Hand-over note: driverless pallet stacker, after Tuesday's visit

The customer is a small maker of driverless trucks who sells through regional dealers, mostly to foundries. The dealers keep losing orders because racks of sand cores still go from core shop to moulding line by hand truck. They want a stacker forklift that finds its own way, lifts a rack onto a shelf and goes for the next one.

**The load.** 1400 kg, centred 600 mm from the rack's near face. Racks are 1200 mm deep and open underneath: 100 mm high and 620 mm wide between the feet. The top shelf is at 2700 mm, to be reached within 25 s.

**The site.** Doors are 2300 mm high, and it travels through them. Keep it within 1150 mm wide and 2400 mm long, unladen. A goods lift limits the truck itself to 1400 kg. Floors are level concrete with plate edges up to 3 mm. It is indoors, with sand dust everywhere.

**The work.** Ten racks an hour over an eight-hour shift, each with one lift to the top shelf and a 120 m round trip, at 1.3 m/s or more. It must charge itself between jobs.

**People.** They walk the same aisles. It must stop for them in both directions of travel, to ISO 3691-4. Anyone on foot must be able to take over and walk it away.

**Service.** One dealer's fitter, without a crane, must be able to renew the battery and leave the guidance equipment in place.

**Numbers.** 120 trucks a year, at a works cost of about €32,000 each.

**The maker's shop.** Steel fabrication and truck fitting. There is no money for hardened moulds or dies, and their own press brake stops at 80 t.

**Design reasoning**

**What racks and doors fix**

The load weighs 13.7 kN. Its near face meets a sprung load flap, which stops 31.5 mm in front of the fork face, so the load's centre is 631.5 mm from the forks' heels. All that goes under a rack must fit in 100 mm of height, and the mast must pass a 2300 mm door yet serve a 2700 mm shelf.

**Legs under the load**

A counterbalanced truck is the first alternative. With its front axle just behind the forks, the load stands about 0.75 m out: 1050 kg m. A 1400 kg truck with its centre of mass 0.7 m behind that axle gives 980 kg m, so it tips. Two legs under the forks remove the problem without ballast.

Each leg is S355, 120 x 50 mm, and its wheels' middle lies 103.5 mm beyond the load's centre. With the truck at 1250 kg and its own centre of mass about 0.96 m ahead of those wheels (an estimate), the legs carry 16 kN. The drive wheel stands left of centre, so the right leg gets 10.2 of it. At the rear wall that gives 10.2 kN x 918 mm / 50,000 mm³ = 187 MPa, and the leg bends about 10 mm at its rollers.

The rack's opening keeps the rollers small: 85 mm. One roller per leg would need 0.40 x 16 kN = 6.4 kN of push to climb a 3 mm edge from rest, and the drive gives 3.65. Two in tandem halve that to 3.2 kN. They sit in a rocking bogie, so they share the load as the leg bends: 5.1 kN each on the right, of 7.3 rated.

**Weight on one driven wheel**

One 230 mm polyurethane wheel drives and steers, left of centre; a castor stands on the right. The drive end carries (1250 x 0.959 + 1400 x 0.1035) / 1.33 = 1010 kg, or 9.9 kN. A rigid castor could take most of that on an uneven floor. This one is sprung: 2 x 58 N/mm x 17 mm x 113 / 85 = 2.6 kN at the wheel, and 4.1 at its full 7 mm of travel. So the drive wheel keeps about 7.3 kN on a level floor, and 5.8 with the castor pressed right in.

Rolling at 2% takes 520 N x 0.115 m = 60 N m. The 2.3 kW motor and 24:1 gearbox give 165 N m, 420 at peak, at 750°/s: 1.5 m/s. The 16 N m spring brake gives 16 x 24 / 0.115 = 3.3 kN, which stops the laden truck in about 0.9 m, body first.

**Steering by servo and by hand**

Turning on the spot scrubs the 90 mm tread: 0.7 x 7.3 kN x 22.5 mm = 115 N m. A 400 W servo through 40:1 and a 96:20 gear pair gives 215 N m, 400 at peak. A four-point ring carries the unit, sealed to keep sand out of its balls.

A tiller linked to the wheel would swing whenever the truck steers itself. So the tiller stands on its own turret with an angle sensor, and in manual mode the same servo follows it. Two gas springs raise the arm when it is let go.

**A mast that folds under the door**

A single-stage mast would stand higher than the shelf and miss the door. Two stages stand 1911 mm high when lowered and bring the fork tops to 3012 mm. Two rams push the inner stage, and leaf chains double its travel. They need (2 x 1528 + 132) kg x 9.81 = 31.3 kN, with estimated masses for carriage and inner mast. Two 35 mm rods give 34.6 kN at 180 bar. At 75 mm/s the forks rise 150 mm/s. Each chain carries 7.5 kN and breaks at 54.

The carriage's rollers are 254 mm apart, as far as the stages' overlap allows. The payload alone puts 13.7 kN x 0.70 m / 0.254 m / 2 = 18.9 kN on each. With the carriage's weight the estimate is 19.5 kN and 850 MPa on the track, of 900 allowed. Welded stages vary in width, so shims under acetal pads set the side play to 0.4 mm.

**Forks that straddle the legs**

Forged forks would have to lie above the legs and would fill the rack's opening. Each fork is instead a channel of 10 mm S355, 180 x 73 mm, that comes down over its leg; its top lies 88 mm above the floor. The moment is 6.87 kN x 631.5 mm = 4.3 kN m, about 160 MPa at the flanges' edges. A 20 mm rib behind each heel bridges the notch for the leg.

The 1040 mm bends are too heavy for an 80 t brake, so they go to a heavy shop. That still costs less than forging tools.

**Seeing people both ways**

Two safety scanners on the bumper's corners look out at 192 mm. A third, at the mast's foot, looks out over the legs at 110 mm, so the truck travels with its forks raised, here by 316 mm. Forks first, the field must reach 1.3 m to the load's end, then 1.1 m of braking, 0.3 of reaction and 0.25 of allowance: 3.0 m of its 4. A contact edge runs round the bumper's front and corners. A relay module cuts the power to drive, brake, pump, lowering valves and steering together; without it the brake closes and the forks stay up. A navigation scanner stands on the control box.

**Twelve cells under the control box**

An hour's work takes about 0.25 kWh of driving, 0.21 of lifting and 0.15 of electronics: 4.9 kWh a shift. Twelve 2 V, 200 Ah gel cells hold 4.8 kWh, of which 80% is usable. Contacts on the truck's flank take 60 A, so about 50 minutes of charging, with losses, closes the gap. Lithium would be lighter, but it costs more, and here 174 kg well ahead of the load rollers helps the drive wheel.

The control box stands over the battery, with 735 mm between the bay's edge and its underside. A 575 mm cell of 14.5 kg lifts out there by hand.

**Plate, a pattern and no hard tools**

At 120 a year, frame and carriage are laser, plasma or flame cut plate, welded; the mast adds sawn lengths of rolled channel. Tapped holes and plain edges suit that. Seats that locate gears and bearings are turned, milled or reamed. The front cover and side cheeks are vacuum formed ABS, with draft and trimmed edges. The tiller arm is sand cast A356 round one core, with milled bosses. Its small handle parts are printed in ASA.

Motors, gearbox, ring, rams, pump, castor, rollers, scanners and controllers are bought.

**Leads that turn and climb**

Motor leads hang in a loop over the steering axis, so they only twist. Two hoses run low through the battery bay to the rams. A trunk cable and a separate safety bus climb the mast. The fork sensors' cable runs over the left chain pulley.

**Building and service**

The chassis is welded and coated first. Then come bogies, bumper and castor, and the drive unit, lowered in whole. The mast follows with its shimmed pads, then battery, covers, tiller and control box. The front cover lifts off with the tiller pulled down.

**Check against the brief**

- Load: 1400 kg at 600 mm, not shown yet. Legs and forks carry it, at 187 of 335 and 160 of 355 MPa, but 12% more on one mast roller takes the track to its limit. Uneven sharing must be worked out with weighed parts, and larger rollers and channels fitted if it passes 900 MPa. Sideways stability at full lift is to be worked out with the castor pressed in, and tested. The heel welds are estimated at 360,000 rated lifts, 18 years of this duty; to be tested.
- Rack opening: met, 88 mm high and 560 wide.
- Shelf: met, 3012 mm; the racks' 100 mm feet call for 2800, reached in 18 of the 25 s. Its foot must be open for the legs, 500 mm wide and 85 high with their rollers, which the customer must confirm.
- Door: met, 2069 mm with the forks raised for travel.
- Width and length: met with the tiller upright, 1010 and 2135 mm over the contact edge, of 1150 and 2400. Missed while someone walks the truck: the lowered tiller makes it up to 2.7 m long, and swung aside it reaches past the width too. To ask the customer: must both limits hold then as well? A shorter arm would bring the walker's feet nearer the truck.
- Mass: met at an estimated 1250 of 1400 kg; to be weighed.
- Speed: met by the drive, 1.5 m/s; whether sand allows 1.3 hangs on the stopping distance, still to be measured.
- Shift and self-charging: met by calculation, with about 50 minutes a shift on the charging contacts. Each rack has 360 s: 92 of driving at 1.3 m/s, 18 of lifting and 38 of charging leave 212 for the rest.
- 3 mm edges: missed from rest by this sum, as 3.2 kN and up to 0.5 of rolling drag come to slightly more than 3.65. Crossing them on the move is to be tested. Stopped against one, the truck must back off 250 mm by itself and take it at 0.3 m/s, a routine that is still to be written: that brings 2650 kg x 0.3² / 2 = 119 J, and lifting both pairs of rollers onto the plate takes 16 kN x 3 mm = 48 J. The motor's rated 1.4 kN, less 0.5 of drag, gives those 119 J in about 130 mm. If the second rollers are the ones stopped, the first stand 110 mm past the edge, which makes 240 mm in all.
- Sand dust: not shown. The ring and load rollers are sealed; mast tracks, chains and scanner windows are to be tested in it.
- ISO 3691-4 and stopping both ways: missed until the scanners' fields are set to a measured stopping distance; then to be tested. The fork-side field must be muted to enter a rack, at 0.3 m/s or less.
- Taking over on foot: met, by the tiller.
- Battery change: met, cell by cell: 575 mm passes through the 633 between the side caps and the control box, which stays on.
- No hardened tooling: met, as shaped parts are vacuum formed, sand cast or printed. 80 t brake: not met for the forks, which are bent outside; the customer has still to agree to that.
- Works cost: not costed, so €32,000 isn't shown; the parts list must be priced before release. Gel cells, pressed forks, plate weldments and bought drives serve it.

Weak spots that stay open: the mast track has 6% in hand, the drive wheel carries only 28% of the laden truck, and the raised inner mast shades part of the navigation scanner's rear view, so each route needs enough landmarks in what it still sees.

The drive wheel is also the only braked one: 3.3 kN on 7.3 asks for a grip of 0.45, and for more forks first, as braking then lightens the wheel, which sand may not give. The laden stopping distance must be measured on a sanded floor and the scanners' fields set to it, with less speed if 4 m is too short; below 1.3 m/s the speed asked for would be missed.

The model that follows doesn't have these fields yet, and they hold up its release.

design.py (build123d, millimetres) builds the pieces and their assembly, and ends with product, the parts list, where each made piece names the folder of its shop programs. Its other words: bodies: what moves as one, the first standing still; joins: how the copies of a body hold; joints: a tree, each at 0 in the pose drawn; stops: copies that meet at the end of a range; loops: pins that close a linkage; couples: gears, screws, belts and cables; followers: pushed along until they touch; rolls: how it runs on the floor; springs: their two ends; cables: drawn only; order: each copy with the way it comes from, and how far; show: about six seconds of the product at work; along: threaded on before the wire is fixed; carries: the load of its use; yearly: how many are made in a year; spec: the ratings, loads, sizes and flows of such a product; drives: what moves each axis; tools: tool points with their payload; unit: two parts of one bought reducer or screw. Part 1 of 6:

FILE: design.py
"""X runs across the truck, y from the nose toward the forks, z up. Frame plates keep the truck's x and z, so that
mating holes share their sizes; the drive unit, the tiller and the carriage each have an origin of their own."""
import bisect
import functools
import itertools
import math

from build123d import *


# ---------------------------------------------------------------- Pose
LIFT = 316  # forks above their lowest place
MAST_STROKE = 1462  # the chains double it: 2924 at the forks
MAST_RISE = LIFT / 2

# ---------------------------------------------------------------- Chassis
BODY_X = 400  # half the width
NOSE_Y, NOSE_R, NOSE_ANGLE = 12, 1000, 19.5
SKIRT_T, SKIRT_X, SKIRT_CORNER_R = 8, 392, 72
SKIRT_Z0, SKIRT_Z1 = 25, 250
SKIRT_STEP_Y, SKIRT_SIDE_Z = 142, 175  # behind the step the cheeks take over
SKIRT_CABLE, SKIRT_CABLE_D = (280, 140), 20  # y, z
HUMP_X, HUMP_FOOT_X, HUMP_Z, HUMP_Y1, HUMP_DECK_X = 80, 190, 324, 215, 88
WALL_T = 10
EDGE_BREAK = 0.3  # on the large plates' cut edges that a hand meets: by flap disc, before welding and coating
BAY_X = BODY_X - WALL_T
SIDE_Y0, SIDE_Y1, SIDE_Z0, SIDE_Z1 = 310, 735, 43, 884
SIDE_HOLES = [(431, 113), (676, 100)]
BULKHEAD_Y, REAR_WALL_Y, BAY_TOP = 450, 687, 810
DECK_Z, DECK_T, DECK_X, DECK_HOLE = 263, 15, 370, 304
DECK_CABLES, DECK_CABLE_D = [(32, 415), (110, 225)], 32
WEB_X, WEB_Z0 = 60, 70
HOSE_X, HOSE_BULKHEAD_Z, HOSE_Z = 362, 310, 240
BATTERY_LEADS, LEAD_WINDOW, LEAD_D, LEAD_GAP, TRUNK = (-350, 815), (40, 66), 13, 34, (-360, 740)  # x, z
AIR_INLETS, AIR_INLET_D = [(350, 530), (350, 620)], 56  # in the bay's floor
CHARGE_LEADS, LOW_CABLE, LOW_CABLE_D = (356, 400), (32, 62), 14  # x, z
BULKHEAD_WAYS, BULKHEAD_WAY_D = [(HOSE_X, HOSE_BULKHEAD_Z), (-HOSE_X, HOSE_BULKHEAD_Z), TRUNK, CHARGE_LEADS], 36
LID_SCREW_X = 180
POST_T, POST_Y0, POST_Y1, POST_Z0, POST_Z1 = 15, 250, 338, 725, 864
TOP_BAR_T, TOP_BAR_SCREW_YS = 6, (268, 322)
TOP_BAR_Z = POST_Z1 + TOP_BAR_T
LEG_X, LEG_W, LEG_Z0, LEG_T, LEG_TIP_Y = 190, 120, 25, 50, 1735  # the load rollers stand beyond the load's centre
LEG_Z1 = LEG_Z0 + LEG_T
ROLLER_Y, ROLLER_PITCH, ROLLER_D, ROLLER_W, ROLLER_WINDOW = LEG_TIP_Y - 65, 110, 85, 70, (94, 96)
ROLLER_YS = (ROLLER_Y, ROLLER_Y - ROLLER_PITCH)  # in tandem
AXLE_D, AXLE_SPIGOT, AXLE_PIN_X, AXLE_PIN_D = 20, 16, 53.5, 5
BOGIE_Y, BOGIE_GAP, BOGIE_H, BOGIE_T, BOGIE_BORE, BOGIE_SWING = ROLLER_Y - ROLLER_PITCH / 2, ROLLER_W + 2, 40, 10, 23, 8
SILL_Y0 = 697
CASTOR_X, CASTOR_H, CASTOR_D, CASTOR_W, CASTOR_TRAIL = 255, 198, 140, 50, 40
CASTOR_BOLTS = (52.5, 40)  # half the 105 x 80 pattern of EN 12532
CASTOR_PIVOT, CASTOR_STOP_R, CASTOR_SWING, CASTOR_HEAD_Z, CASTOR_LEG_X = (-45, 100), 35, 5, CASTOR_H - 42.1, 36  # y, z
CASTOR_SPRING, CASTOR_WIRE, CASTOR_SPRING_D, CASTOR_SPRING_L = (45, 68), 5, 30, 62  # x, y
WIRE_X, WIRE_ENCODER_Y, WIRE_ENCODER_SCREW_X, WIRE_OUTLET = 58, 790, 52, 25

# ---------------------------------------------------------------- Covers
COVER_WALL, COVER_X, COVER_UPPER_X, COVER_Y1, COVER_Z0, COVER_STEP_Z = 4, 380, 372, 345, 238, 499
COVER_STATIONS = (0, 85, 200, 320, 374, 389)
COVER_ROWS = [  # (y, z) at each station, from the skirt over the ledge and the scoop to the brow and the top
    ((24, 228), (27, 228), (43, 228), (75, 228), (105, 228), (160, 228)),
    ((26, 300), (29, 300), (47, 305), (79, 325), (108, 365), (160, 400)),
    ((27, 324), (30, 324), (49, 328), (81, 350), (109, 392), (160, 425)),
    ((45, 328), (48, 328), (66, 334), (94, 360), (114, 404), (161, 440)),
    ((188, 336), (184, 339), (162, 358), (130, 386), (121, 422), (161, 460)),
    ((192, 400), (187, 400), (166, 420), (136, 440), (128, 465), (156, 490)),
    ((190, 520), (184, 520), (164, 520), (143, 520), (139, 520), (162, 520)),
    ((184, 690), (180, 700), (164, 690), (158, 680), (172, 670), (206, 670)),
    ((147, 722), (147, 726), (150, 740), (167, 745), (188, 745), (224, 745)),
    ((150, 775), (150, 775), (152, 780), (171, 785), (197, 785), (233, 785)),
    ((165, 885), (165, 885), (168, 885), (193, 885), (225, 878), (261, 866)),
    ((170, 909), (170, 909), (173, 910), (202, 917), (236, 902), (270, 886)),
    ((205, 911), (205, 911), (208, 912), (238, 920), (266, 906), (290, 890)),
    ((357, 914), (357, 914), (357, 915), (357, 925), (357, 915), (357, 901)),
]
COVER_TRIM_TILT = 35  # the way along which its notch and sides are trimmed
COVER_NOTCH_X, COVER_NOTCH_TOP = 92, (180, 350)  # round the turret: half width, (y, z)
NOTCH_GUARD_X, NOTCH_GUARD_Y, NOTCH_GUARD_T = 87, 200, 3
NOTCH_GUARD_TOP = [(110, 6), (160, 12), (182, 26), (192, 40)]  # (y, height) of its wings, just under the cover
COVER_TOP_SCREW, COVER_LOW_SCREW = (328, 268), (165, 85)  # the feet of their pillars
TOP_PILLAR_H, TOP_PILLAR_TILT, LOW_PILLAR_H, LOW_PILLAR_TILT, PILLAR_D, CUSHION_T = 40, 9, 65.5, 12, 18, 3.5
DISCONNECT = (236, 290)
DASH_Y, DASH_Z, DASH_TILT = 155, 820, 8
DASH_CORNERS = [(0, -78, 1500), (228, -58, 60), (272, 18, 90), (272, 62, 16), (0, 70, 3000)]
DASH_T, DASH_RIM, DASH_PROUD, DASH_CROWN, DASH_RECESS, DASH_POCKET = 40, 11, 2, 2300, 24, 34
INDICATOR, KEY_SWITCH, SERVICE_SOCKET = (-123, 4), (108, 0), (192, 6)
CHEEK_WALL = 3.1  # a 3.5 sheet, drawn thinner
CHEEK_X0, CHEEK_X1, CHEEK_R = 373, BAY_X + CHEEK_WALL, 12
CHEEK_FOOT_Y, CHEEK_Y1, CHEEK_Z0 = 145, 306, 177
CHEEK_EDGE = [(153, 520, 400), (223, 897, 55)]  # (y, z, radius) where its front edge turns
CHEEK_SCREW_Y, CHEEK_SCREW_ZS = 268, (192, 747)
CAP_W, CAP_H, CAP_R = 26, 28, 12
LID_T, LID_Y0, LID_Y1, LID_TOP = 2, 347, 697, 922
LID_TROUGH_X, LID_SHOULDER_X, LID_X = 232, 292, 372
LID_SEAL_GAP, LID_SEAL_T, LID_VENT_YS, LID_VENT_W, LID_VENT_DROPS = 2, 3, (490, 670), 10, (20, 42)
PANEL_HOLE = 22.3  # IEC 60947-5-1

# ---------------------------------------------------------------- Bumper and charging block
BUMPER_Z, BUMPER_T, BUMPER_Y1 = 175, 5, 249
BUMPER_NOSE_Y, BUMPER_R, BUMPER_ANGLE = -77, 1372, 14.5
BUMPER_CORNER_X, BUMPER_CORNER_R, BUMPER_TAIL_X = 514, 105, 418
RIM_T, RIM_Z0, EDGE_T, EDGE_Z0 = 4, 112, 28, 128
BUMPER_BOLT_YS, BUMPER_BOLT_Z, BUMPER_SHIM = (170, 220), 138, 2
BUMPER_HOLES, BUMPER_HOLE_D = [(30, -20), (90, -20)], 6
SCANNER_SPOT, SCANNER_WELL, SCANNER_HEAD, SCANNER_WINDOW, SCANNER_H = (420, 55), 84, 56, (54, 86), 95
SCANNER_W, SCANNER_BASE_H, SCANNER_BEAM, SCANNER_SCREW, SCANNER_THREAD = 80, 42, 67, (28, 12), 13
CORNER_SCAN_Z, FORK_SCAN_Z, FORK_SCANNER_SPOT = 192, 110, (-45, 800)  # both planes meet the lying 200 mm test piece of ISO 3691-4
FORK_SCANNER_CABLE = (FORK_SCANNER_SPOT[0], LOW_CABLE[1])  # x, z
CHARGER_Y, CHARGER_Z, CHARGER_L, CHARGER_H, CHARGER_BASE = 575, 335, 180, 156, 40
INSULATOR_T, CONTACT_L, CONTACT_W, CONTACT_T, CONTACT_Z, CONTACT_SCREW, CONTACT_GROOVE = 20, 150, 30, 5, 28, 50, 8
CHARGER_SCREW = (76, 64)
SLEEVE_D, SLEEVE_WASHER_T = 12, 1.6

# ---------------------------------------------------------------- Drive unit, about the steering axis
DRIVE_X, DRIVE_Y = -205, 285
WHEEL_D, WHEEL_W, HUB_D, HUB_BORE, HUB_WEB, HUB_PILOT, STUD_PCD = 230, 90, 180, 160, 14, 60, 95
AXLE_Z = WHEEL_D / 2
DRIVE_PLATE_T, DRIVE_PLATE_HOLE, RING_SEAT = 20, 196, 3
DRIVE_PLATE_Z = DECK_Z + DRIVE_PLATE_T
DRIVE_BOLTS = [(100, -135), (170, 120), (-125, 120), (-125, -120)]
RING_OD, RING_RACE, RING_ID, RING_H, RING_OUTER_PCD, RING_INNER_PCD, RING_SCREWS = 250, 188, 110, 28, 226, 146, 8
RING_Z = DRIVE_PLATE_Z - RING_SEAT
MODULE, GEAR_TEETH, PINION_TEETH, BACKLASH = 2.5, 96, 20, 0.15
GEAR_HUB_D, GEAR_STEP, GEAR_W, GEAR_BORE, PINION_W = 176, 3, 25, 80, 28
GEAR_Z = RING_Z + RING_H
STEER_X = MODULE * (GEAR_TEETH + PINION_TEETH) / 2
STEER_PILLARS = [(135, -50), (135, 50), (190, -50), (190, 50)]
STEER_PILLAR_H, STEER_PLATE_T, STEER_PILOT, STEER_PCD = 64, 10, 60, 76
PILLAR_SPIGOT, PILLAR_SPIGOT_L, PILOT_PLAY = 14, 4, 0.03
HOME_R, HOME_ANGLE, HOME_PIN_D, HOME_PIN_L, HOME_PIN_PROUD, HOME_GAP = 110, 22, 6, 14, 6, 1
STEER_PLATE_Z = DRIVE_PLATE_Z + STEER_PILLAR_H
PINION_Z = GEAR_Z + 2
STEER_SHAFT_END = PINION_Z + 0.5 - STEER_PLATE_Z - STEER_PLATE_T
MOTOR_Z = GEAR_Z + GEAR_STEP + GEAR_W
MOTOR_D, MOTOR_H, MOTOR_FLANGE_D, MOTOR_FLANGE_T, MOTOR_PCD, MOTOR_SHAFT = 160, 230, 204, 12, 188, 20
BRAKE_D, BRAKE_H, BRAKE_PCD, BRAKE_DISC, ENCODER_SCREW_X = 128, 48.4, 112, 9, 24
ENCODER_H, ENCODER_SHAFT, ENCODER_FLAT, ENCODER_COLLAR = 24, 10, 4, 8
HELICAL_RATIO, BEVEL_RATIO, LAYSHAFT_X, HELICAL_Z = 4, 6, 72, 240
KEY_W, KEY_HUB_DEPTH = 6, 2.8  # DIN 6885 on a 20 mm shaft

# ---------------------------------------------------------------- Power, battery and hydraulics
PANEL_X0, PANEL_X1, PANEL_Z0, PANEL_Z1, PANEL_T = -60, 185, 330, 790, 10
PANEL_SCREWS = [(12, 345), (170, 345), (-45, 775), (170, 775)]
TRACTION_CONTROLLER, STEERING_CONTROLLER, FUSE_HOLDER, PUMP_FUSE = (25, 455), (140, 440), (60, 722), (110, 688)
CONTACTORS = [(-20, 620), (60, 620), (140, 620)]  # charging, main, pump
TRACTION_FEET, STEERING_FEET, CONTACTOR_FEET, FUSE_FEET = (60, 82), 68, 42, 62
BRANCH_FUSES, BRANCH_FEET, BRANCH_STUDS = (105, 764), 48, (-30, -10, 10, 30)  # out to charging, key switch and steering; in
BATTERY_PLUG, PLUG_ENDS, PLUG_SCREW, PLUG_T = (-100, 762), (-150, 30), 18, 33
STOP_MODULE, STOP_MODULE_DEPTH, STOP_MODULE_FEET = (-140, 645), 45, 48
STOP_SOCKETS = [(12 * k - 30, z) for z, count in ((20, 6), (-20, 6), (0, 2)) for k in range(count)]
PUMP_X, PUMP_Y, PUMP_Z, PUMP_SCREW, PUMP_DOWEL_X, PUMP_FLANGE_T, VALVE_X = 275, 372, 500, (74, 25), 45, 11, 38
PUMP_PILOT, PUMP_MOTOR_PILOT, TANG_D, TANG_T, COUPLING_D, COUPLING_L = 32, 50, 14, 5, 26, 24
PACK_BOLTS, GEAR_PUMP_SCREWS, PACK_PORT = [(u, v) for u in (-49, 49) for v in (-47, 47)], [(-22, -15), (-22, 15)], (88, -20)
TANK_R, TANK_REACH, TANK_Z0, TANK_Z1 = 72, 130, -212, -40
TRAY_L, TRAY_W, TRAY_H, TRAY_T = 624, 212, 627, 4  # DIN 43535, for two-plate cells
TRAY_EAR = (338, 520)
CELLS, CELL_PITCH, CELL_W, CELL_H, CELL_POLE, POLE_H = 12, 51, 198, 555, 62, 20
FLOOR_Z = LEG_Z1 + WALL_T

# ---------------------------------------------------------------- Mast and carriage, as they stand when lowered
CHANNEL_D, CHANNEL_W, CHANNEL_T = 110, 45, 15
OUTER_X, OUTER_Y, OUTER_Z1 = 340, 767, 1876  # the back of the web, the middle of the channel, its top
INNER_X, INNER_Y, INNER_Z0, HEAD_Z, HEAD_T = 290, 771, 80, 1881, 30
MAST_FRONT = OUTER_Y - CHANNEL_D / 2
HEAD_CORNERS = [(385, 702), (403, 730), (403, 800), (380, 830)]
TIE_T, TIE_X, TIE_H, TIE_ZS, TIE_BOLTS = 15, 350, 120, (150, 740), ((-280, 280), (-32, 32))
TOP_TIE_Z0, TOP_TIE_Z1, INNER_TIE_H, INNER_TIE_T = 1560, 1860, 70, 10
LIMIT_SWITCH, MAST_CABLE, TRUNK_Y, TRUNK_CLIP_ZS = (0, 1590), (-160, 1720), 722, (1000, 1350)
GUARD_T, GUARD_X, GUARD_Z0, GUARD_Z1 = 4, 346, 815, 1555
GUARD_SCREW_X, GUARD_SCREW_ZS = 332.5, [928 + 178 * k for k in range(4)]
MAST_ROLLER_D, MAST_ROLLER_W, MAST_ROLLER_BORE = 79.6, 27, 35
MAST_ROLLER_ZS, CARRIAGE_ROLLER_ZS = (120, 385), (118, 372)  # as far apart as the stages overlap at full lift
STUB_SPIGOT, STUB_SHOULDER, STUB_END, PAD_D, PAD_END = 25, 4, 31, 40, 34.8
PAD_SHIM_BORE, PAD_SHIM_T = 12.5, 1.5
RAM_X, RAM_D, ROD_D, RAM_TOP, SADDLE_Z, SADDLE_T = 366, 48, 35, 1818, 1775, 15
REAR_WAYS, REAR_WAY_D = [(RAM_X, HOSE_Z), (-RAM_X, HOSE_Z), TRUNK], 32
CHAIN_X, CHAIN_W, CHAIN_T = 200, 20, 11  # leaf chain LL0866 to ISO 4347: it breaks at 54 kN and carries 7.5
PULLEY_Y, PULLEY_Z, PULLEY_R, PULLEY_D, PULLEY_W, PULLEY_BORE = 773, 1820, 40, 96, 36, 28
PULLEY_WASHER_D, PULLEY_WASHER_T = 72, 5
PULLEY_PIN_D, PULLEY_GAP = 25, 1.7
PULLEY_RUN = PULLEY_W + 2 * PULLEY_GAP
HANGER_X, HANGER_T, CABLE_GROOVE = 175, 30, 7
ANCHOR_Z, ANCHOR_BLOCK, ANCHOR_BOLT_DXS, CARRIAGE_ANCHOR_Z = 1660, 40, (27, 55), 165
ANCHOR_STAND, ANCHOR_L, ADJUSTER_STAND, ADJUSTER_L = 16, 78, 70, 135  # shoulder above the block, and thread: an adjuster takes up 55, 3% of its chain
CHEEK_PLATE_X, CHEEK_PLATE_T, CARRIAGE_T, CARRIAGE_X, CARRIAGE_TOP = 240, 15, 30, 286, 520
CHAIN_LUG_W = 2 * (CHEEK_PLATE_X - CHEEK_PLATE_T - CHAIN_X)  # the lug reaches the cheek that it is welded to
LEG_NOTCH_X0, LEG_NOTCH_X1, LEG_NOTCH_Z = LEG_X - LEG_W / 2 - 5, LEG_X + LEG_W / 2 + 5, LEG_Z1 + 3
HEEL_RIB_T, HEEL_RIB_FOOT, HEEL_RIB_BRIDGE, HEEL_RIB_TOP = 20, 42, 135, 250
FORK_FACE_Y, FORK_L, FORK_W, FORK_H, FORK_T, FORK_BEND, FORK_TOP = 880, 1150, 180, 73, 10, 15, 88  # for 1200 pallets and racks that are open underneath
FORK_NOSE_L, FORK_NOSE_W, FORK_NOSE_H, FORK_NOSE_T, FORK_NOSE_SET = 110, 120, 40, 6, 8
FORK_CABLE, COWL_CABLE = (115, 55), (92, 55)  # x, z and x, depth
CONDUIT_D, CONDUIT_WALL, CONDUIT_L = 10, 1.5, FORK_L - 190
FLAP_X, FLAP_Y, FLAP_Z, FLAP_H, FLAP_T, FLAP_SWING, FLAP_FACE = 270, 24, 275, 175, 3, 5, 22
FLAP_LUG_T, FLAP_STOP, FLAP_STOP_WALL, FLAP_STOP_L = 12, (60, 125), 3, 28.5
FLAP_WIRE, FLAP_SPRING_D, FLAP_SPRING_L = 1, 10, FLAP_Y + FLAP_FACE - FLAP_T
FLAP_SENSOR, JUNCTION_Z, JUNCTION_FEET, JUNCTION_PORTS, WIRE_POST_Z, WIRE_POST_L = (0, 160), 225, 52, (-27, -9, 9, 27), 100, 40
COWL_FACE, COWL_RIM, COWL_DEPTH, COWL_Z0, COWL_SCREW = (95, 55), (145, 130), 90, 145, (72, 15)

# ---------------------------------------------------------------- Tiller
TURRET_Y, TURRET_D, TURRET_DISC_T = 95, 140, 10
TURRET_Z = HUMP_Z + 3
HOUSING_D, HOUSING_SPIGOT, HOUSING_SPIGOT_L, HOUSING_SCREW_R, HOUSING_SCREW_ANGLES, HOUSING_SINK = 100, 66, 27, 41, (60, 120, 210, 330), 24
HOUSING_Z = DECK_Z - HOUSING_SPIGOT_L
SPINDLE_D, SPINDLE_RELIEF, SPINDLE_END, SPINDLE_FLAT, SPINDLE_FLAT_L, BEARING_W = 25, 24.6, 30, 11.5, 10, 12
TURRET_SWING, SWING_STOP_R, SWING_STOP_D, SWING_STOP_L, SENSOR_SCREW = 90, 58, 12, 26, 28.5
PIVOT_Y, PIVOT_Z, PIVOT_D, TILLER_LEAN, TILLER_PITCH = 66, 400, 16, 4.2, 70
LUG_X, LUG_T, PITCH_STOP_R, STOP_D = 29, 12, 23, 10
FOOT_GAP, THRUST_X, THRUST_D = LUG_X + LUG_T + 2.5, LUG_X + LUG_T + 1.2, 30  # as cast, and between the milled bosses
PIVOT_FLAT, PIVOT_FLAT_L, PIVOT_SCREW_X, ARM_WINDOW_D = 7, 39, 52, 25
PIVOT_SPOT_D, PIVOT_SPOT_FACE, PIVOT_SPOT_DRAFT = 10, 27.5, 3  # the set screw's hole starts on a cast flat, this far from the pivot
SPRING_X, SPRING_CRANK, SPRING_ANGLE, SPRING_TOP, SPRING_PIN = 14.5, 21, 125, (6, 286), 8
SPRING_EYE, SPRING_END, SPRING_TUBE_L, SPRING_STROKE = 10, 24, 93, 40
PITCH_SENSOR_D, PITCH_SENSOR_T, PITCH_SENSOR_EAR = 26, 7, (13.5, -16)
DOME_R, DOME_H, DOME_SCREW, DOME_FOOT = 69, 118, (52, 30), 8
DOME_WELL_D, DOME_WELL_LIP = 8, 71  # the screws' wells open outward at this height, where their wall is still 2 thick
ARM_ROWS = [(0, -34, 55, 41), (0, 34, 57, 41), (0, 80, 44, 27), (0, 150, 42, 24), (0, 330, 40, 24), (0, 480, 43, 26), (0, 545, 50, 28), (0, 600, 78, 28)]
YOKE_ROWS = [(190, 733, 10, 17), (189, 682, 12, 21), (166, 642, 13, 25), (105, 619, 15.5, 29), (45, 596, 31, 31)]  # at full lock it passes over the cover's corner
LOOP_ROWS = [(44, 640, 11, 20), (90, 636, 11, 22), (135, 640, 11, 21), (172, 664, 11, 19), (180, 730, 12, 14)]
GRIP_ROWS = [(184, 731, 14, 15), (150, 742, 14, 15), (110, 752, 14, 15), (84, 757, 14, 15)]
ARM_WALL, FOOT_X, FOOT_BOSS_R = 6, 60, 33
ARM_SEAM_Z, ARM_SEAM_W, ARM_SEAM_DEPTH = 512, 2, 0.8  # between arm and head
POD_CORNERS = [(22, 596, 8), (50, 640, 10), (44, 720, 100), (38, 792, 12)]
POD_DEPTH, POD_SCREW_ZS = 35, (545, 570)
BUTTERFLY_Z, BUTTERFLY_X0, BUTTERFLY_X1, BUTTERFLY_D, BUTTERFLY_SWING = 760, 44, 81, 62, 25
POD_TOP, BELLY_Z1 = 776, 815
BELLY_HINGE, BELLY_PIN_D, BELLY_SWING, BELLY_EAR_XS, BELLY_EAR_R = (-24, 730), 4, 5, (23, 33), 6  # y, z
BELLY_SPRING, BELLY_WIRE, BELLY_SPRING_D, PLUNGER_Y, PLUNGER_TOP, PLUNGER_TRAVEL = (28, 762), 1.2, 8, 14, 782, 4  # x, z
TIE_ROD_R, TIE_ROD_D = 20, 5
POD_WALL, POD_BUTTONS, MODULE_X, MODULE_SCREW_Z = 4, [(0, 660), (18, 715), (-18, 715)], 18, 752  # horn, lift, lower
MODULE_Z0, MODULE_Z1 = 736, 770
GRIP_SCREW_Z, GRIP_SEAT_X, HORN_X = 720, 178.8, 199.5  # the horn's inner and outer face at the screw

# ---------------------------------------------------------------- Control box
BOX_T, FACE_Y, HOOD_Y0, HOOD_Y1, BOX_Y0, BOX_Y1 = 2, 298, 341, 514, 492, 697
FACE_CORNERS = [(289, 1587), (289, 1797), (264, 1822)]
HOOD_X, HOOD_Z0, HOOD_Z1, HOOD_CHAMFER = 345, 1545, 1902, 54
BACK_T, BOX_GAP, BOX_SCREWS = 3, 1, [(-300, 1640), (300, 1640), (-285, 1825), (285, 1825)]
SCREEN, SCREEN_SIZE, SCREEN_CUTOUT = (-146, 1701), (200, 146), (192, 138)
BUTTON_XS, LAMP_Z, BUTTON_Z, SOUNDER, HOOD_LOCK = [3 + 40 * k for k in range(4)], 1738, 1668, (206, 1700), (265, 1605)
FLASHER, STOP_BUTTON, AERIAL = (428, 1752), (438, 1622), (222, 450)
NAV_Y, NAV_STAND_H, NAV_STAND_X, NAV_FOOT_X, NAV_FOOT_YS, NAV_SCREWS = 428, 44, 68, 88, (535, 600), (40, 38)
SIDE_PROJECTOR, PROJECTOR_D, PROJECTOR_AIM, YOKE_REACH, YOKE_SCREW = (635, 1575), 62, 33, 46, 16
GLAND, STOP_GLAND, NAV_CABLE, HOOD_SCREW, STRAP_SCREW_X = (-300, 640), (-300, 605), (0, 560), (160, 504), 37.5
SHELF_X, SHELF_Z0, SHELF_Z1, SHELF_T, SHELF_GAP = 245, 1572, 1878, 6, 15
SHELF_SCREWS = [(-230, 1725), (230, 1725), (-100, 1866), (100, 1866), (-100, 1584), (100, 1584)]
BOX_UNITS = {  # x, z, width, height, depth
    "computer": (-135, 1790, 170, 110, 55), "switch": (-10, 1790, 45, 110, 85), "wireless": (65, 1790, 70, 110, 35),
    "safety": (170, 1790, 90, 110, 105), "converter": (-180, 1655, 95, 100, 38), "terminals": (-65, 1655, 100, 100, 45)}
BOARD, BOARD_SIZE, BOARD_HOLES, STANDOFF_H = (105, 1655), (130, 90), (60, 40), 10
BOARD_SUPPLY, BOARD_CAN, BOARD_FLASHERS = (-50, -30), (-50, 0), [(52, 0), (52, 10)]  # its sockets
BOARD_FACE, BOARD_PROJECTORS = [(-42 + 10 * k, 32) for k in range(9)], [(10 + 14 * k, -32) for k in range(3)]

# ---------------------------------------------------------------- Sketches and features
TOP, FRONT, SIDE = Plane.XY, Plane.XZ, Plane.YZ  # sketches in (x, y), (x, z) and (y, z); they look along +z, -y and +x
ABOUT_X = Plane((0, 0, 0), x_dir=(0, 1, 0), z_dir=(0, 0, -1))  # for half sections (radius, x)
CUT, KEEP = Mode.SUBTRACT, Mode.INTERSECT


def outline(*corners):
    """A closed outline through corners (u, v), or (u, v, radius) where it is rounded."""
    points, turns = [Vector(c[:2]) for c in corners], []
    for k, (point, corner) in enumerate(zip(points, corners)):
        back, on = (points[k - 1] - point).normalized(), (points[(k + 1) % len(points)] - point).normalized()
        r, half = corner[2] if len(corner) > 2 else 0, math.radians(back.get_angle(on)) / 2
        turns.append((point + back * r / math.tan(half), point + (back + on).normalized() * (r / math.sin(half) - r), point + on * r / math.tan(half)) if r else (point,))
    with BuildSketch() as sketch:
        with BuildLine():
            for k, turn in enumerate(turns):
                if (turn[0] - turns[k - 1][-1]).length > 1e-6:
                    Line(turns[k - 1][-1], turn[0])
                if len(turn) > 1:
                    ThreePointArc(*turn)
        make_face()
    return sketch.sketch


def both(*half):
    """Corners or spots of the right half, then those of the left half on the way back."""
    return [*half, *[(-c[0], *c[1:]) for c in half[::-1] if c[0]]]


def rect(u0, u1, v0, v1, r=0):
    return outline((u0, v0, r), (u1, v0, r), (u1, v1, r), (u0, v1, r))


def strip(t, r, *corners):
    """The section of a bent sheet. The corners follow one face and the metal lies to their left; r, or a corner's third value, is the inside radius."""
    points = [Vector(c[:2]) for c in corners]
    lefts = [Vector(a.Y - b.Y, b.X - a.X).normalized() for a, b in zip(points, points[1:])]
    near, far = [], []
    for point, corner, a, b in zip(points, corners, [lefts[0], *lefts], [*lefts, lefts[-1]]):
        inside, turn = corner[2] if len(corner) > 2 else r, a.cross(b).Z
        radii = (0, 0) if abs(turn) < 1e-9 else (inside + t, inside) if turn > 0 else (inside, inside + t)
        across = point + (a + b) * t / (1 + a.dot(b))
        near.append((point.X, point.Y, radii[0]))
        far.append((across.X, across.Y, radii[1]))
    return outline(*near, *far[::-1])


def pad(plane, sketch, start, end, mode=Mode.ADD):
    """Extrudes a sketch from start to end along the plane's normal."""
    extrude(plane.offset(min(start, end)) * sketch, abs(end - start), dir=plane.z_dir, mode=mode)


def block(x0, x1, y0, y1, z0, z1, mode=Mode.ADD):
    with Locations((x0, y0, z0)):
        Box(x1 - x0, y1 - y0, z1 - z0, align=Align.MIN, mode=mode)


def boss(plane, d, start, end, *spots, mode=Mode.ADD):
    """Round bosses from start to end along the plane's normal, at the spots or at its origin."""
    with Locations(*[plane.location * Pos(u, v, (start + end) / 2) for u, v in spots or [(0, 0)]]):
        Cylinder(d / 2, abs(end - start), mode=mode)


def drill(plane, d, *spots, span=(-2500, 2500)):
    """Holes along the plane's normal: right through, or over the span."""
    boss(plane, d, *span, *spots, mode=CUT)


def turn(*corners, plane=FRONT, mode=Mode.ADD):
    """Revolves the half section (radius, height) about the plane's upright axis."""
    revolve(plane * outline(*corners), Axis(plane.origin, plane.y_dir), mode=mode)


def polar(r, angle):
    return r * math.cos(math.radians(angle)), r * math.sin(math.radians(angle))


def circle(pitch_d, count, first=0):
    """The spots of a bolt circle."""
    return [polar(pitch_d / 2, first + 360 * k / count) for k in range(count)]


def grid(us, vs):
    return [(u, v) for u in us for v in vs]


def smooth(rows, times=2):
    """Rounds a list of rows of numbers by cutting its corners; the first and the last row stay."""
    for _ in range(times):
        between = [[tuple(p + (q - p) * f for p, q in zip(a, b)) for f in (0.25, 0.75)] for a, b in zip(rows, rows[1:])]
        rows = [rows[0], *[row for pair in between for row in pair][1:-1], rows[-1]]
    return rows


def facets(face, rim, depth, t, seam):
    """A sheet on z = 0 with the corners of face, each edge folded back to the same edge of rim, which lies at z = -depth; the flaps stop short of their corners by seam."""
    count, folds = len(face), []
    for k in range(count):
        a, b, back = Vector(face[k]), Vector(face[(k + 1) % count]), Vector(*rim[k], -depth)
        along = (b - a).normalized()
        out = along.cross(Vector(0, 0, 1))
        angle = math.atan2(depth, (back - a).dot(out))
        folds.append((a, along, out, angle, 2 * t * math.tan(angle / 2)))
    flat = []
    for (_, _, out0, _, set0), (a, _, out1, _, set1) in zip([folds[-1], *folds], folds):
        skew = out0.cross(out1).Z
        flat.append((a.X - (set0 * out1.Y - set1 * out0.Y) / skew, a.Y - (set1 * out0.X - set0 * out1.X) / skew))
    with BuildPart() as sheet:
        pad(TOP, outline(*flat), -t, 0)
        for k, (a, along, out, angle, setback) in enumerate(folds):
            u0, u1 = (Vector(flat[k]) - a).dot(along) + t / 2, (Vector(flat[(k + 1) % count]) - a).dot(along) - t / 2
            root = Plane(a - out * setback, x_dir=along, z_dir=out)
            revolve(root * rect(u0, u1, -t, 0), Axis(root.origin - Vector(0, 0, 2 * t), along), math.degrees(angle))
            slope = Plane(a, x_dir=along, z_dir=out * math.sin(angle) + Vector(0, 0, math.cos(angle)))
            far0, far1 = (slope.to_local_coords(Vector(*rim[j % count], -depth)) for j in (k, k + 1))
            pad(slope, outline((u0, -setback), (far0.X + seam, far0.Y), (far1.X - seam, far1.Y), (u1, -setback)), -t, 0)
    return sheet.part


def oval(half_width, half_depth, r, draft=2):
    """A rounded section that leans in from its middle line, the parting, to both sides."""
    lean = half_depth * math.tan(math.radians(draft))
    return outline(*both((half_width - lean, -half_depth, r), (half_width, 0), (half_width - lean, half_depth, r)))


def limb(rows, grow=0, roundness=0.8):
    """A smooth limb along a path in the x-z plane, through rows (x, z, half width, half depth)."""
    fine, sections = smooth(rows, 5), []
    run = [0, *itertools.accumulate(math.dist(a, b) for a, b in zip(fine, fine[1:]))]
    steps = max(round(run[-1] / 22), 6)  # even steps, so that the loft doesn't bulge
    rows = [fine[min(bisect.bisect_left(run, run[-1] * k / steps), len(fine) - 1)] for k in range(steps + 1)]
    for k, (x, z, width, depth) in enumerate(rows):
        a, b = rows[max(k - 1, 0)], rows[min(k + 1, len(rows) - 1)]
        way = Vector(b[0] - a[0], 0, b[1] - a[1]).normalized()
        place = Plane((x, 0, z), x_dir=(way.Z, 0, -way.X), z_dir=way)
        sections.append(place * oval(width + grow, depth + grow, roundness * min(width, depth) + grow))
    with BuildPart() as body:
        loft(sections)
    return body.part


def gear_outline(teeth):
    """Involute teeth of MODULE, 20 degrees, with a tooth on +x."""
    pitch = MODULE * teeth / 2
    base, root, tip = pitch * math.cos(math.radians(20)), pitch - 1.25 * MODULE, pitch + MODULE
    roll = lambda r: math.degrees(math.tan(a := math.acos(min(base / r, 1))) - a)
    half = lambda r: 90 / teeth - math.degrees(BACKLASH / 2 / pitch) + roll(pitch) - roll(r)
    start = max(base, root)
    with BuildSketch() as sketch:
        with BuildLine():
            for at in (360 * k / teeth for k in range(teeth)):
                for side in (-1, 1):
                    ThreePointArc(*[polar(r, at + side * half(r)) for r in (start, (start + tip) / 2, tip)])
                    if root < start:
                        Line(polar(root, at + side * half(start)), polar(start, at + side * half(start)))
                Line(polar(tip, at - half(tip)), polar(tip, at + half(tip)))
                Line(polar(root, at + half(start)), polar(root, at + 360 / teeth - half(start)))
        make_face()
    return sketch.sketch


def countersink(plane, thread, *spots):
    """Seats for ISO 10642 heads in the face that lies in the plane."""
    with Locations(*[plane.location * Pos(*spot) for spot in spots]):
        Cone(0, 1.12 * thread, 1.12 * thread, align=(Align.CENTER, Align.CENTER, Align.MAX), mode=CUT)


def break_edges(piece, but=lambda point: False):
    """Chamfers a plate's open cut edges, but for its round holes and the seams that are named."""
    def sharp(edge):
        point, (a, b) = edge @ 0.5, [face.normal_at(edge @ 0.5) for face in sides[edge]]
        return a.get_angle(b) > 60 and not plate.is_inside(point + (a - b) * EDGE_BREAK)

    plate, sides = piece.part, {}
    for face in plate.faces():
        for edge in face.edges():
            sides.setdefault(edge, []).append(face)
    chamfer([edge for edge, faces in sides.items() if len(faces) == 2 and not edge.is_closed and not but(edge @ 0.5) and sharp(edge)], EDGE_BREAK)


def hexagon(across_flats):
    return outline(*circle(across_flats / math.cos(math.radians(30)), 6))


def bored(bore, outside, z0, z1, lead_in=0.5):
    """The half section of a ring with broken edges."""
    a, b, c = bore / 2, outside / 2, lead_in
    return [(a + c, z0), (b - c, z0), (b, z0 + c), (b, z1 - c), (b - c, z1), (a + c, z1), (a, z1 - c), (a, z0 + c)]


def on(plane, level, *spots, flip=False):
    """Places at the spots of a plane, with z along its normal or, flipped, against it."""
    return [plane.location * Pos(u, v, level) * Rot(180 * flip, 0, 0) for u, v in spots or [(0, 0)]]


def outward(x, *spots):
    """Places at the spots (y, z) on the right and then on the left, with z pointing away from the middle."""
    return on(SIDE, x, *spots) + on(SIDE, -x, *spots, flip=True)


# ---------------------------------------------------------------- Standard parts
CLEAR = {3: 3.4, 4: 4.5, 5: 5.5, 6: 6.6, 8: 9, 10: 11, 12: 13.5, 16: 17.5}  # ISO 273, medium
PRESS = 0.02  # a dowel's or a bearing's seat is reamed or bored this much under
PITCH = {3: 0.5, 4: 0.7, 5: 0.8, 6: 1, 8: 1.25, 10: 1.5, 12: 1.75, 16: 2, 20: 2.5}
CAP_HEAD = {3: (5.5, 2.5), 4: (7, 3), 5: (8.5, 4), 6: (10, 5), 8: (13, 6), 10: (16, 8), 12: (18, 10)}  # head, key
BUTTON_HEAD = {4: (7.6, 2.2, 2.5), 5: (9.5, 2.75, 3), 6: (10.5, 3.3, 4)}  # head, height, key
HEXAGON = {5: (8, 3.5, 4.7), 6: (10, 4, 5.2), 10: (16, 6.4, 8.4), 12: (18, 7.5, 10.8), 16: (24, 10, 14.8), 20: (30, 12.5, 18)}  # flats, head, nut
SHOULDER_HEAD, SHOULDER_L = {6: (10, 4.5, 3, 9.5), 8: (13, 5.5, 4, 11)}, 10  # head, height, key, length of thread
P_CLIP_SCREW, P_CLIP_LEGS = {6: 11.5, 12: 13.5}, 1.6  # from the cable to the screw
GLAND_SIZES = {16: (19, 23, 7, 6), 20: (25, 27, 8, 12)}  # flats, height, length of thread, cable
CLINCH = {5: (6.4, 8.7, 2)}  # shank, body, height


def shank(d, length):
    return [(d / 2, 0.6 - length), (d / 2 - 0.6, -length), (0, -length)]


@functools.cache
def make_cap_screw(d, length):
    head, key = CAP_HEAD[d]
    with BuildPart() as screw:
        turn((0, d), (head / 2 - d / 12, d), (head / 2, 0.9 * d), (head / 2, 0), (d / 2, 0), *shank(d, length))
        pad(TOP, hexagon(key), 0.45 * d, d, CUT)
    return screw.part


@functools.cache
def make_button_screw(d, length):
    head, height, key = BUTTON_HEAD[d]
    with BuildPart() as screw:
        turn((0, height), (0.35 * d + 0.2, height), (0.45 * head, 0.4 * height), (head / 2, 0.15 * height), (head / 2, 0), (d / 2, 0), *shank(d, length))
        pad(TOP, hexagon(key * 0.97), 0.35 * height, height, CUT)
    return screw.part


@functools.cache
def make_sunk_screw(d, length):
    with BuildPart() as screw:
        turn((0, 0), (1.12 * d, 0), (d / 2, -0.62 * d), *shank(d, length))
        pad(TOP, hexagon(round(0.63 * d)), -0.44 * d, 0, CUT)
    return screw.part


@functools.cache
def make_set_screw(d, length):
    with BuildPart() as screw:
        turn((0, 0), (d / 2, 0), (d / 2, 0.1 * d - length), (0.4 * d, -length), (0, -length))
        pad(TOP, hexagon(d / 2), -0.39 * length, 0, CUT)
    return screw.part


@functools.cache
def make_tapping_screw(length):
    with BuildPart() as screw:
        turn((0, 3.4), (2.6, 3.4), (4, 2), (4, 0), (2.1, 0), (2.1, 3.4 - length), (0.4, -length), (0, -length))
        pad(TOP, hexagon(2.8), 1.4, 3.4, CUT)
    return screw.part


@functools.cache
def make_shoulder_screw(d, thread):
    """ISO 7379; the end of its shoulder bears on z = 0."""
    head, height, key, length = SHOULDER_HEAD[d]
    with BuildPart() as screw:
        turn((0, SHOULDER_L + height), (head / 2, SHOULDER_L + height), (head / 2, SHOULDER_L), (d / 2, SHOULDER_L), (d / 2, 0), (thread / 2, 0), *shank(thread, length))
        pad(TOP, hexagon(key), SHOULDER_L + 0.4 * height, SHOULDER_L + height, CUT)
    return screw.part


@functools.cache
def make_hex_bolt(d, length):
    with BuildPart() as bolt:
        turn((0, 0), (d / 2, 0), *shank(d, length))
        pad(TOP, hexagon(HEXAGON[d][0]), 0, HEXAGON[d][1])
    return bolt.part


@functools.cache
def make_nut(d, flats=None, height=None):
    with BuildPart() as nut:
        pad(TOP, hexagon(flats or HEXAGON[d][0]), 0, height or HEXAGON[d][2])
        drill(TOP, d)
    return nut.part


@functools.cache
def make_lock_nut(d):
    """ISO 7040, with its nylon insert."""
    flats, _, height = HEXAGON[d]
    with BuildPart() as nut:
        pad(TOP, hexagon(flats), 0, height)
        boss(TOP, 0.9 * flats, height, height + 0.3 * d)
        drill(TOP, d)
    return nut.part


@functools.cache
def make_ring(bore, outside, height):
    """A washer, cushion, circlip or bearing ring on z = 0."""
    with BuildPart() as ring:
        boss(TOP, outside, 0, height)
        drill(TOP, bore)
    return ring.part


@functools.cache
def make_circlip():
    """DIN 471, 25 x 1.2, as it sits in its groove."""
    with BuildPart() as clip:
        boss(TOP, 28.7, 0, 1.2, (0, 0.6))
        pad(TOP, rect(-6.1, 6.1, -16.1, -10, 1.9), 0, 1.2)
        drill(TOP, 23.9)
        block(-2.1, 2.1, -17, 0, 0, 1.2, CUT)
        drill(TOP, 2, *both((4.1, -14)))
    return clip.part


@functools.cache
def make_dowel(d, length):
    with BuildPart() as pin:
        turn((0, 0), (d / 2 - 0.4, 0), (d / 2, 0.4), (d / 2, length - 0.4), (d / 2 - 0.4, length), (0, length))
    return pin.part


@functools.cache
def make_clinch_nut(d):
    shank_d, body, height = CLINCH[d]
    with BuildPart() as nut:
        turn((d / 2, -0.9), (shank_d / 2, -0.9), (shank_d / 2, 0), (body / 2, 0), (body / 2, height), (d / 2, height))
    return nut.part


@functools.cache
def make_insert(d, length):
    with BuildPart() as insert:
        boss(TOP, d + 1, -length, 0)
        drill(TOP, d)
    return insert.part


@functools.cache
def make_flanged_bush(bore, outside, length, flange, flange_t):
    with BuildPart() as bush:
        turn((bore / 2, flange_t), (flange / 2, flange_t), (flange / 2, 0), (outside / 2, 0), (outside / 2, flange_t - length), (bore / 2, flange_t - length))
    return bush.part


@functools.cache
def make_p_clip(d):
    """The cable runs along y above the origin, and the screw stands on +x; band and lining are drawn as one."""
    r = p_clip_height(d)
    with BuildPart() as clip:
        boss(FRONT, 2 * r, -7.2, 7.2, (0, r))
        pad(TOP, outline((0, -6), (P_CLIP_SCREW[d] + 6, -6, 4.8), (P_CLIP_SCREW[d] + 6, 6, 4.8), (0, 6)), 0, P_CLIP_LEGS)
        drill(FRONT, d, (0, r))
        drill(TOP, 5.3, (P_CLIP_SCREW[d], 0))
    return clip.part


def p_clip_height(d):
    return d / 2 + 2.3


def key_outline(z0, length):
    return rect(-KEY_W / 2, KEY_W / 2, z0, z0 + length, KEY_W / 2)


@functools.cache
def make_key(length):
    """A parallel key in its seat on the +x side of an upright 20 mm shaft."""
    with BuildPart() as key:
        pad(SIDE, key_outline(0, length), MOTOR_SHAFT / 2 - 3.5, MOTOR_SHAFT / 2 + 2.5)
    return key.part


def key_seat(z0, length):
    pad(SIDE, key_outline(z0, length), MOTOR_SHAFT / 2 - 3.5, MOTOR_SHAFT, CUT)


def keyway(z0, z1):
    block(0, MOTOR_SHAFT / 2 + KEY_HUB_DEPTH, -KEY_W / 2, KEY_W / 2, z0, z1, CUT)


# ---------------------------------------------------------------- Chassis
def nose_corners(inset=0):
    """The right half of the skirt's plan, inset from its outside."""
    r, x, angle = NOSE_R - inset, SKIRT_X - inset, math.radians(NOSE_ANGLE)
    apex = NOSE_Y + inset - r * (1 / math.cos(angle) - 1)
    return [(0, apex, r), (x, apex + x * math.tan(angle), SKIRT_CORNER_R - inset)]


def nose_plan(inset, y1):
    return outline(*both(*nose_corners(inset), (SKIRT_X - inset, y1)))


def left_to_right(*half):
    return [*[(-c[0], *c[1:]) for c in half[::-1] if c[0]], *half]

def make_skirt(dressed=True):
    def elevation(y):  # the hump's edges run square to the rolled plate
        f = (NOSE_Y + NOSE_R - y) / (NOSE_R - 15)
        return FRONT.offset(-y) * outline(*both((700, 0), (700, SKIRT_Z1), (f * HUMP_FOOT_X, SKIRT_Z1, 60), (f * HUMP_X, HUMP_Z, 30)))

    with BuildPart() as skirt:
        pad(TOP, strip(SKIRT_T, 0, *left_to_right(*[(x, y, r - SKIRT_T) for x, y, r in nose_corners()], (SKIRT_X, SIDE_Y0))), SKIRT_Z0, HUMP_Z + 10)
        loft([elevation(0), elevation(SIDE_Y0 + 10)], ruled=True, mode=KEEP)
        block(-BODY_X, BODY_X, SKIRT_STEP_Y, SIDE_Y0, SKIRT_SIDE_Z, HUMP_Z, CUT)
        drill(SIDE, CLEAR[10], *grid(BUMPER_BOLT_YS, [BUMPER_BOLT_Z]))
        drill(SIDE, SKIRT_CABLE_D, SKIRT_CABLE)
        if dressed:
            break_edges(skirt, but=lambda p: p.Y > SIDE_Y0 - 1)
    return skirt.part


def make_deck():
    with BuildPart() as deck:
        pad(TOP, outline(*both((HUMP_DECK_X, 0), (HUMP_DECK_X, 42), (200, 57), (325, 92), (DECK_X, 145), (DECK_X, SIDE_Y0 + 2), (BAY_X, SIDE_Y0 + 2), (BAY_X, BULKHEAD_Y))), -DECK_T, 0)
        pad(TOP, nose_plan(SKIRT_T, 2 * BULKHEAD_Y) + rect(-BODY_X, BODY_X, SIDE_Y0, BULKHEAD_Y), -DECK_T, 0, KEEP)
        drill(TOP, DECK_HOLE, (DRIVE_X, DRIVE_Y))
        drill(TOP, 12, *[(DRIVE_X + x, DRIVE_Y + y) for x, y in DRIVE_BOLTS])
        drill(TOP, HOUSING_SPIGOT + 0.3, (0, TURRET_Y))
        drill(TOP, 8, *[(x, TURRET_Y + y) for x, y in housing_screws()])
        drill(TOP, DECK_CABLE_D, *DECK_CABLES)
    return deck.part


def make_web():
    with BuildPart() as web:
        front = nose_corners(SKIRT_T)[0][2]
        front = NOSE_Y + NOSE_R - math.sqrt(front ** 2 - (WEB_X + WALL_T) ** 2)
        pad(SIDE, rect(front, BULKHEAD_Y, WEB_Z0, DECK_Z - DECK_T), 0, WALL_T)
        drill(SIDE, 70, (200, 160), (340, 160))
    return web.part


def make_hump_deck():
    reach = SWING_STOP_R + SWING_STOP_D / 2 + 1.5
    with BuildPart() as deck:
        pad(TOP, rect(-HUMP_DECK_X, HUMP_DECK_X, 0, HUMP_Y1, 20), -WALL_T, 0)
        pad(TOP, nose_plan(SKIRT_T, SIDE_Y0), -WALL_T, 0, KEEP)
        drill(TOP, HOUSING_D + 2, (0, TURRET_Y))
        with BuildSketch():  # the turret's stop pin runs in this notch, and meets its ends
            with Locations((0, TURRET_Y)):
                Circle(reach)
            add(rect(-reach, reach, 0, TURRET_Y - SWING_STOP_D / 2), mode=CUT)
        extrude(amount=-WALL_T, mode=CUT)
    return deck.part


def make_notch_guard():
    """It keeps fingers out of the cover's notch, behind which the steering gear turns."""
    x, y, (y0, _), (_, top) = NOTCH_GUARD_X, NOTCH_GUARD_Y, NOTCH_GUARD_TOP[0], NOTCH_GUARD_TOP[-1]
    with BuildPart() as guard:
        pad(TOP, strip(NOTCH_GUARD_T, NOTCH_GUARD_T, (x, y0), (x, y), (-x, y), (-x, y0)), 0, top)
        pad(SIDE, outline(*NOTCH_GUARD_TOP, (y0, top)), -x, x, CUT)
    return guard.part


def lead_window(inset=0):
    (x, z), (w, h) = BATTERY_LEADS, LEAD_WINDOW
    return rect(x - w / 2 + inset, x + w / 2 - inset, z - h / 2 + inset, z + h / 2 - inset, 15 - inset)


def make_slot_edging():
    """It closes the window round the battery's two leads, so that no gas passes."""
    x, z = BATTERY_LEADS
    with BuildPart() as edging:
        pad(FRONT, lead_window(-0.8), -WALL_T - 1.5, 1.5)
        pad(FRONT, lead_window(-0.8) - lead_window(), -WALL_T, 0, CUT)
        drill(FRONT, LEAD_D + 0.2, (x, z - LEAD_GAP / 2), (x, z + LEAD_GAP / 2))
    return edging.part


def horn_corners():
    """The bulkhead's right horn, which follows the lid's shoulder."""
    lean, top = math.atan2(LID_SHOULDER_X - LID_TROUGH_X, LID_TOP - LID_T - BAY_TOP), LID_TOP - LID_T - LID_SEAL_GAP
    foot, side = LID_TROUGH_X + LID_SEAL_GAP / math.cos(lean), LID_X - LID_T - LID_SEAL_GAP
    return [(foot, BAY_TOP), (foot + (top - BAY_TOP) * math.tan(lean), top, 2), (side, top, 2), (side, SIDE_Z1)]


def make_lid_seal():
    """It is drawn as thick as it is sold; the lid squeezes it by a third."""
    with BuildPart() as seal:
        pad(FRONT, strip(LID_SEAL_T, 2, *horn_corners()), -WALL_T / 2, WALL_T / 2)
    return seal.part


def pump_screws():
    return [(PUMP_X + x, PUMP_Z + z) for x, z in both(PUMP_SCREW)]


def pump_dowels():
    return [(PUMP_X + x, PUMP_Z) for x in (PUMP_DOWEL_X, -PUMP_DOWEL_X)]


def plug_screws():
    return [(BATTERY_PLUG[0], BATTERY_PLUG[1] + dz) for dz in (-PLUG_SCREW, PLUG_SCREW)]


def stop_module_screws():
    return [(STOP_MODULE[0], STOP_MODULE[1] + dz) for dz in (-STOP_MODULE_FEET, STOP_MODULE_FEET)]


def make_bulkhead():
    """It walls the battery off from the switchgear, right up to the lid; all that hangs on it is screwed on from the drive's side."""
    with BuildPart() as wall:
        pad(FRONT, outline(*both((BAY_X, SIDE_Z0), (BAY_X, SIDE_Z1), *horn_corners()[::-1])), -WALL_T, 0)
        pad(FRONT, lead_window(), -WALL_T, 0, CUT)
        drill(FRONT, BULKHEAD_WAY_D, *BULKHEAD_WAYS)
        drill(FRONT, LOW_CABLE_D, LOW_CABLE, FORK_SCANNER_CABLE)
        drill(FRONT, 10, *both((TRAY_EAR[0], FLOOR_Z + TRAY_EAR[1])), *pump_screws())
        drill(FRONT, 8 - PRESS, *pump_dowels())
        drill(FRONT, 6, *PANEL_SCREWS)
        drill(FRONT, 5, *plug_screws(), *stop_module_screws())
        drill(TOP, 5, *both((LID_SCREW_X, WALL_T / 2)), span=(BAY_TOP - 16, BAY_TOP))
    return wall.part


def make_rear_wall():
    with BuildPart() as wall:
        pad(FRONT, rect(-BAY_X, BAY_X, LEG_Z1, BAY_TOP), -WALL_T, 0)
        drill(FRONT, CLEAR[12], *[(x, z + dz) for z in TIE_ZS for x, dz in grid(*TIE_BOLTS)])
        drill(FRONT, REAR_WAY_D, *REAR_WAYS)
        drill(TOP, 5, *both((LID_SCREW_X, WALL_T / 2)), span=(BAY_TOP - 16, BAY_TOP))
    return wall.part


def make_bay_floor():
    with BuildPart() as floor:
        pad(TOP, rect(-BAY_X, BAY_X, BULKHEAD_Y + WALL_T, REAR_WALL_Y), -WALL_T, 0)
        drill(TOP, AIR_INLET_D, *both(*AIR_INLETS))  # they let air in and water out
    return floor.part


def charger_screws():
    return grid((-CHARGER_SCREW[0], CHARGER_SCREW[0]), (-CHARGER_SCREW[1], CHARGER_SCREW[1]))


def make_side_plate(charger, dressed=True):
    with BuildPart() as plate:
        pad(SIDE, outline((SIDE_Y0, SIDE_Z0), (SIDE_Y1, SIDE_Z0, 10), (SIDE_Y1, SIDE_Z1), (SIDE_Y0, SIDE_Z1)), -WALL_T / 2, WALL_T / 2)
        drill(SIDE, 12, *SIDE_HOLES)
        if charger:
            drill(SIDE, 6, *[(CHARGER_Y + y, CHARGER_Z + z) for y, z in charger_screws()])
            drill(SIDE, 60, (CHARGER_Y, CHARGER_Z))
        if dressed:
            break_edges(plate)
    return plate.part


def make_cheek_post():
    with BuildPart() as post:
        pad(SIDE, rect(POST_Y0, POST_Y1, POST_Z0, POST_Z1), -POST_T / 2, POST_T / 2)
        drill(SIDE, 6, (CHEEK_SCREW_Y, CHEEK_SCREW_ZS[1]))
        drill(TOP, 5, *grid([0], TOP_BAR_SCREW_YS), span=(POST_Z1 - 16, POST_Z1))
    return post.part


def make_cheek_tab():
    with BuildPart() as tab:
        pad(SIDE, rect(POST_Y0, POST_Y1, CHEEK_Z0, CHEEK_Z0 + 30), -POST_T / 2, POST_T / 2)
        drill(SIDE, 6, (CHEEK_SCREW_Y, CHEEK_SCREW_ZS[0]))
    return tab.part


def make_leg(dressed=True):
    """The origin is the middle of the outer load roller."""
    z0, half, root, tip = LEG_Z0 - ROLLER_D / 2, LEG_W / 2, BULKHEAD_Y + WALL_T - ROLLER_Y, LEG_TIP_Y - ROLLER_Y
    with BuildPart() as leg:
        pad(TOP, outline(*both((half, root), (half, tip - 22, 15), (half - 22, tip, 15))), z0, z0 + LEG_T)
        pad(TOP, rect(-ROLLER_WINDOW[0] / 2, ROLLER_WINDOW[0] / 2, -ROLLER_PITCH - ROLLER_WINDOW[1] / 2, ROLLER_WINDOW[1] / 2, 10), z0, z0 + LEG_T, CUT)
        drill(SIDE, AXLE_D, (BOGIE_Y - ROLLER_Y, 0))
        drill(TOP, AXLE_PIN_D - PRESS, (AXLE_PIN_X, BOGIE_Y - ROLLER_Y))  # through, so that the pin can be driven out
        if dressed:
            break_edges(leg, but=lambda p: p.Y < root + 1)
    return leg.part


def make_bogie_pin():
    with BuildPart() as pin:
        r, end = AXLE_D / 2 - 0.02, LEG_W / 2
        turn((0, -end), (r - 1, -end), (r, 1 - end), (r, end - 1), (r - 1, end), (0, end))
        drill(FRONT, AXLE_PIN_D + 0.2, (0, AXLE_PIN_X))
    return pin.part


def make_bogie_plate():
    """A pair rocks on the leg's pin, so that both rollers share its load as the leg bends and the floor varies."""
    with BuildPart() as plate:
        with BuildSketch():
            SlotCenterToCenter(ROLLER_PITCH, BOGIE_H)
        extrude(amount=BOGIE_T)
        drill(TOP, BOGIE_BORE)
        drill(TOP, AXLE_SPIGOT, *both((ROLLER_PITCH / 2, 0)))
    return plate.part


def make_roller_axle():
    """Its spigots are pressed into the bogie's plates, up to the shoulders."""
    r, spigot, shoulder, end = AXLE_D / 2 - 0.02, AXLE_SPIGOT / 2 + 0.02, BOGIE_GAP / 2, BOGIE_GAP / 2 + BOGIE_T
    half = [(r, shoulder - 0.5), (r - 0.5, shoulder), (spigot, shoulder), (spigot, end - 0.5), (spigot - 0.5, end), (0, end)]
    with BuildPart() as axle:
        turn(*[(x, -z) for x, z in half[::-1]], *half)
    return axle.part


def make_load_roller():
    with BuildPart() as roller:
        w = ROLLER_W / 2
        turn((23.5, -w), (ROLLER_D / 2, -w, 4), (ROLLER_D / 2, w, 4), (23.5, w), (23.5, w - 14), (20, w - 14), (20, 14 - w), (23.5, 14 - w))
    return roller.part


def make_roller_bearings():
    with BuildPart() as core:  # two 6204 bearings and their spacer tube
        w, end = ROLLER_W / 2, BOGIE_GAP / 2 - 0.1
        turn(*[(r, side * z) for side in (-1, 1) for r, z in [(AXLE_D / 2, end), (14, end), (14, w - 0.2), (23.45, w - 0.2), (23.45, w - 13.9), (14, w - 13.9)][::-side]])
    return core.part


def make_sill(dressed=True):
    narrow, wide, step = CHANNEL_D / 2 + 3, OUTER_Y - SILL_Y0, CARRIAGE_X + 4 - RAM_X
    half = [(LEG_X + LEG_W / 2 - RAM_X, narrow), (step, narrow, 8), (step + wide - narrow, wide), (BAY_X - RAM_X, wide)]
    with BuildPart() as sill:  # the ram stands on the origin, and the carriage's heel rib passes its narrow end
        pad(TOP, outline(*[(x, -y, *c) for x, y, *c in half], *half[::-1]), -LEG_T / 2, LEG_T / 2)
        drill(TOP, CLEAR[10])
        drill(TOP, 20.5, span=(LEG_T / 2 - 22, LEG_T / 2))
        if dressed:
            break_edges(sill, but=lambda p: p.X < half[0][0] + 1)
    return sill.part


def wire_encoder_screws():
    return WIRE_X + WIRE_ENCODER_SCREW_X, WIRE_X - WIRE_ENCODER_SCREW_X


def make_cross_tie(dressed=True):
    with BuildPart() as tie:
        pad(TOP, rect(LEG_W / 2 - LEG_X, LEG_X - LEG_W / 2, -50, 50), -WALL_T, 0)
        drill(TOP, 5, *grid(wire_encoder_screws(), [0]))
        if dressed:
            break_edges(tie, but=lambda p: abs(p.X) > LEG_X - LEG_W / 2 - 1)
    return tie.part


def castor_bolts():
    return grid((-CASTOR_BOLTS[0], CASTOR_BOLTS[0]), (-CASTOR_BOLTS[1], CASTOR_BOLTS[1]))


def make_castor_seat():
    with BuildPart() as seat:
        pad(TOP, rect(-70, 70, -57, 57, 10), 0, DECK_Z - DECK_T - CASTOR_H)
        drill(TOP, 10, *castor_bolts(), span=(0, 26))
    return seat.part
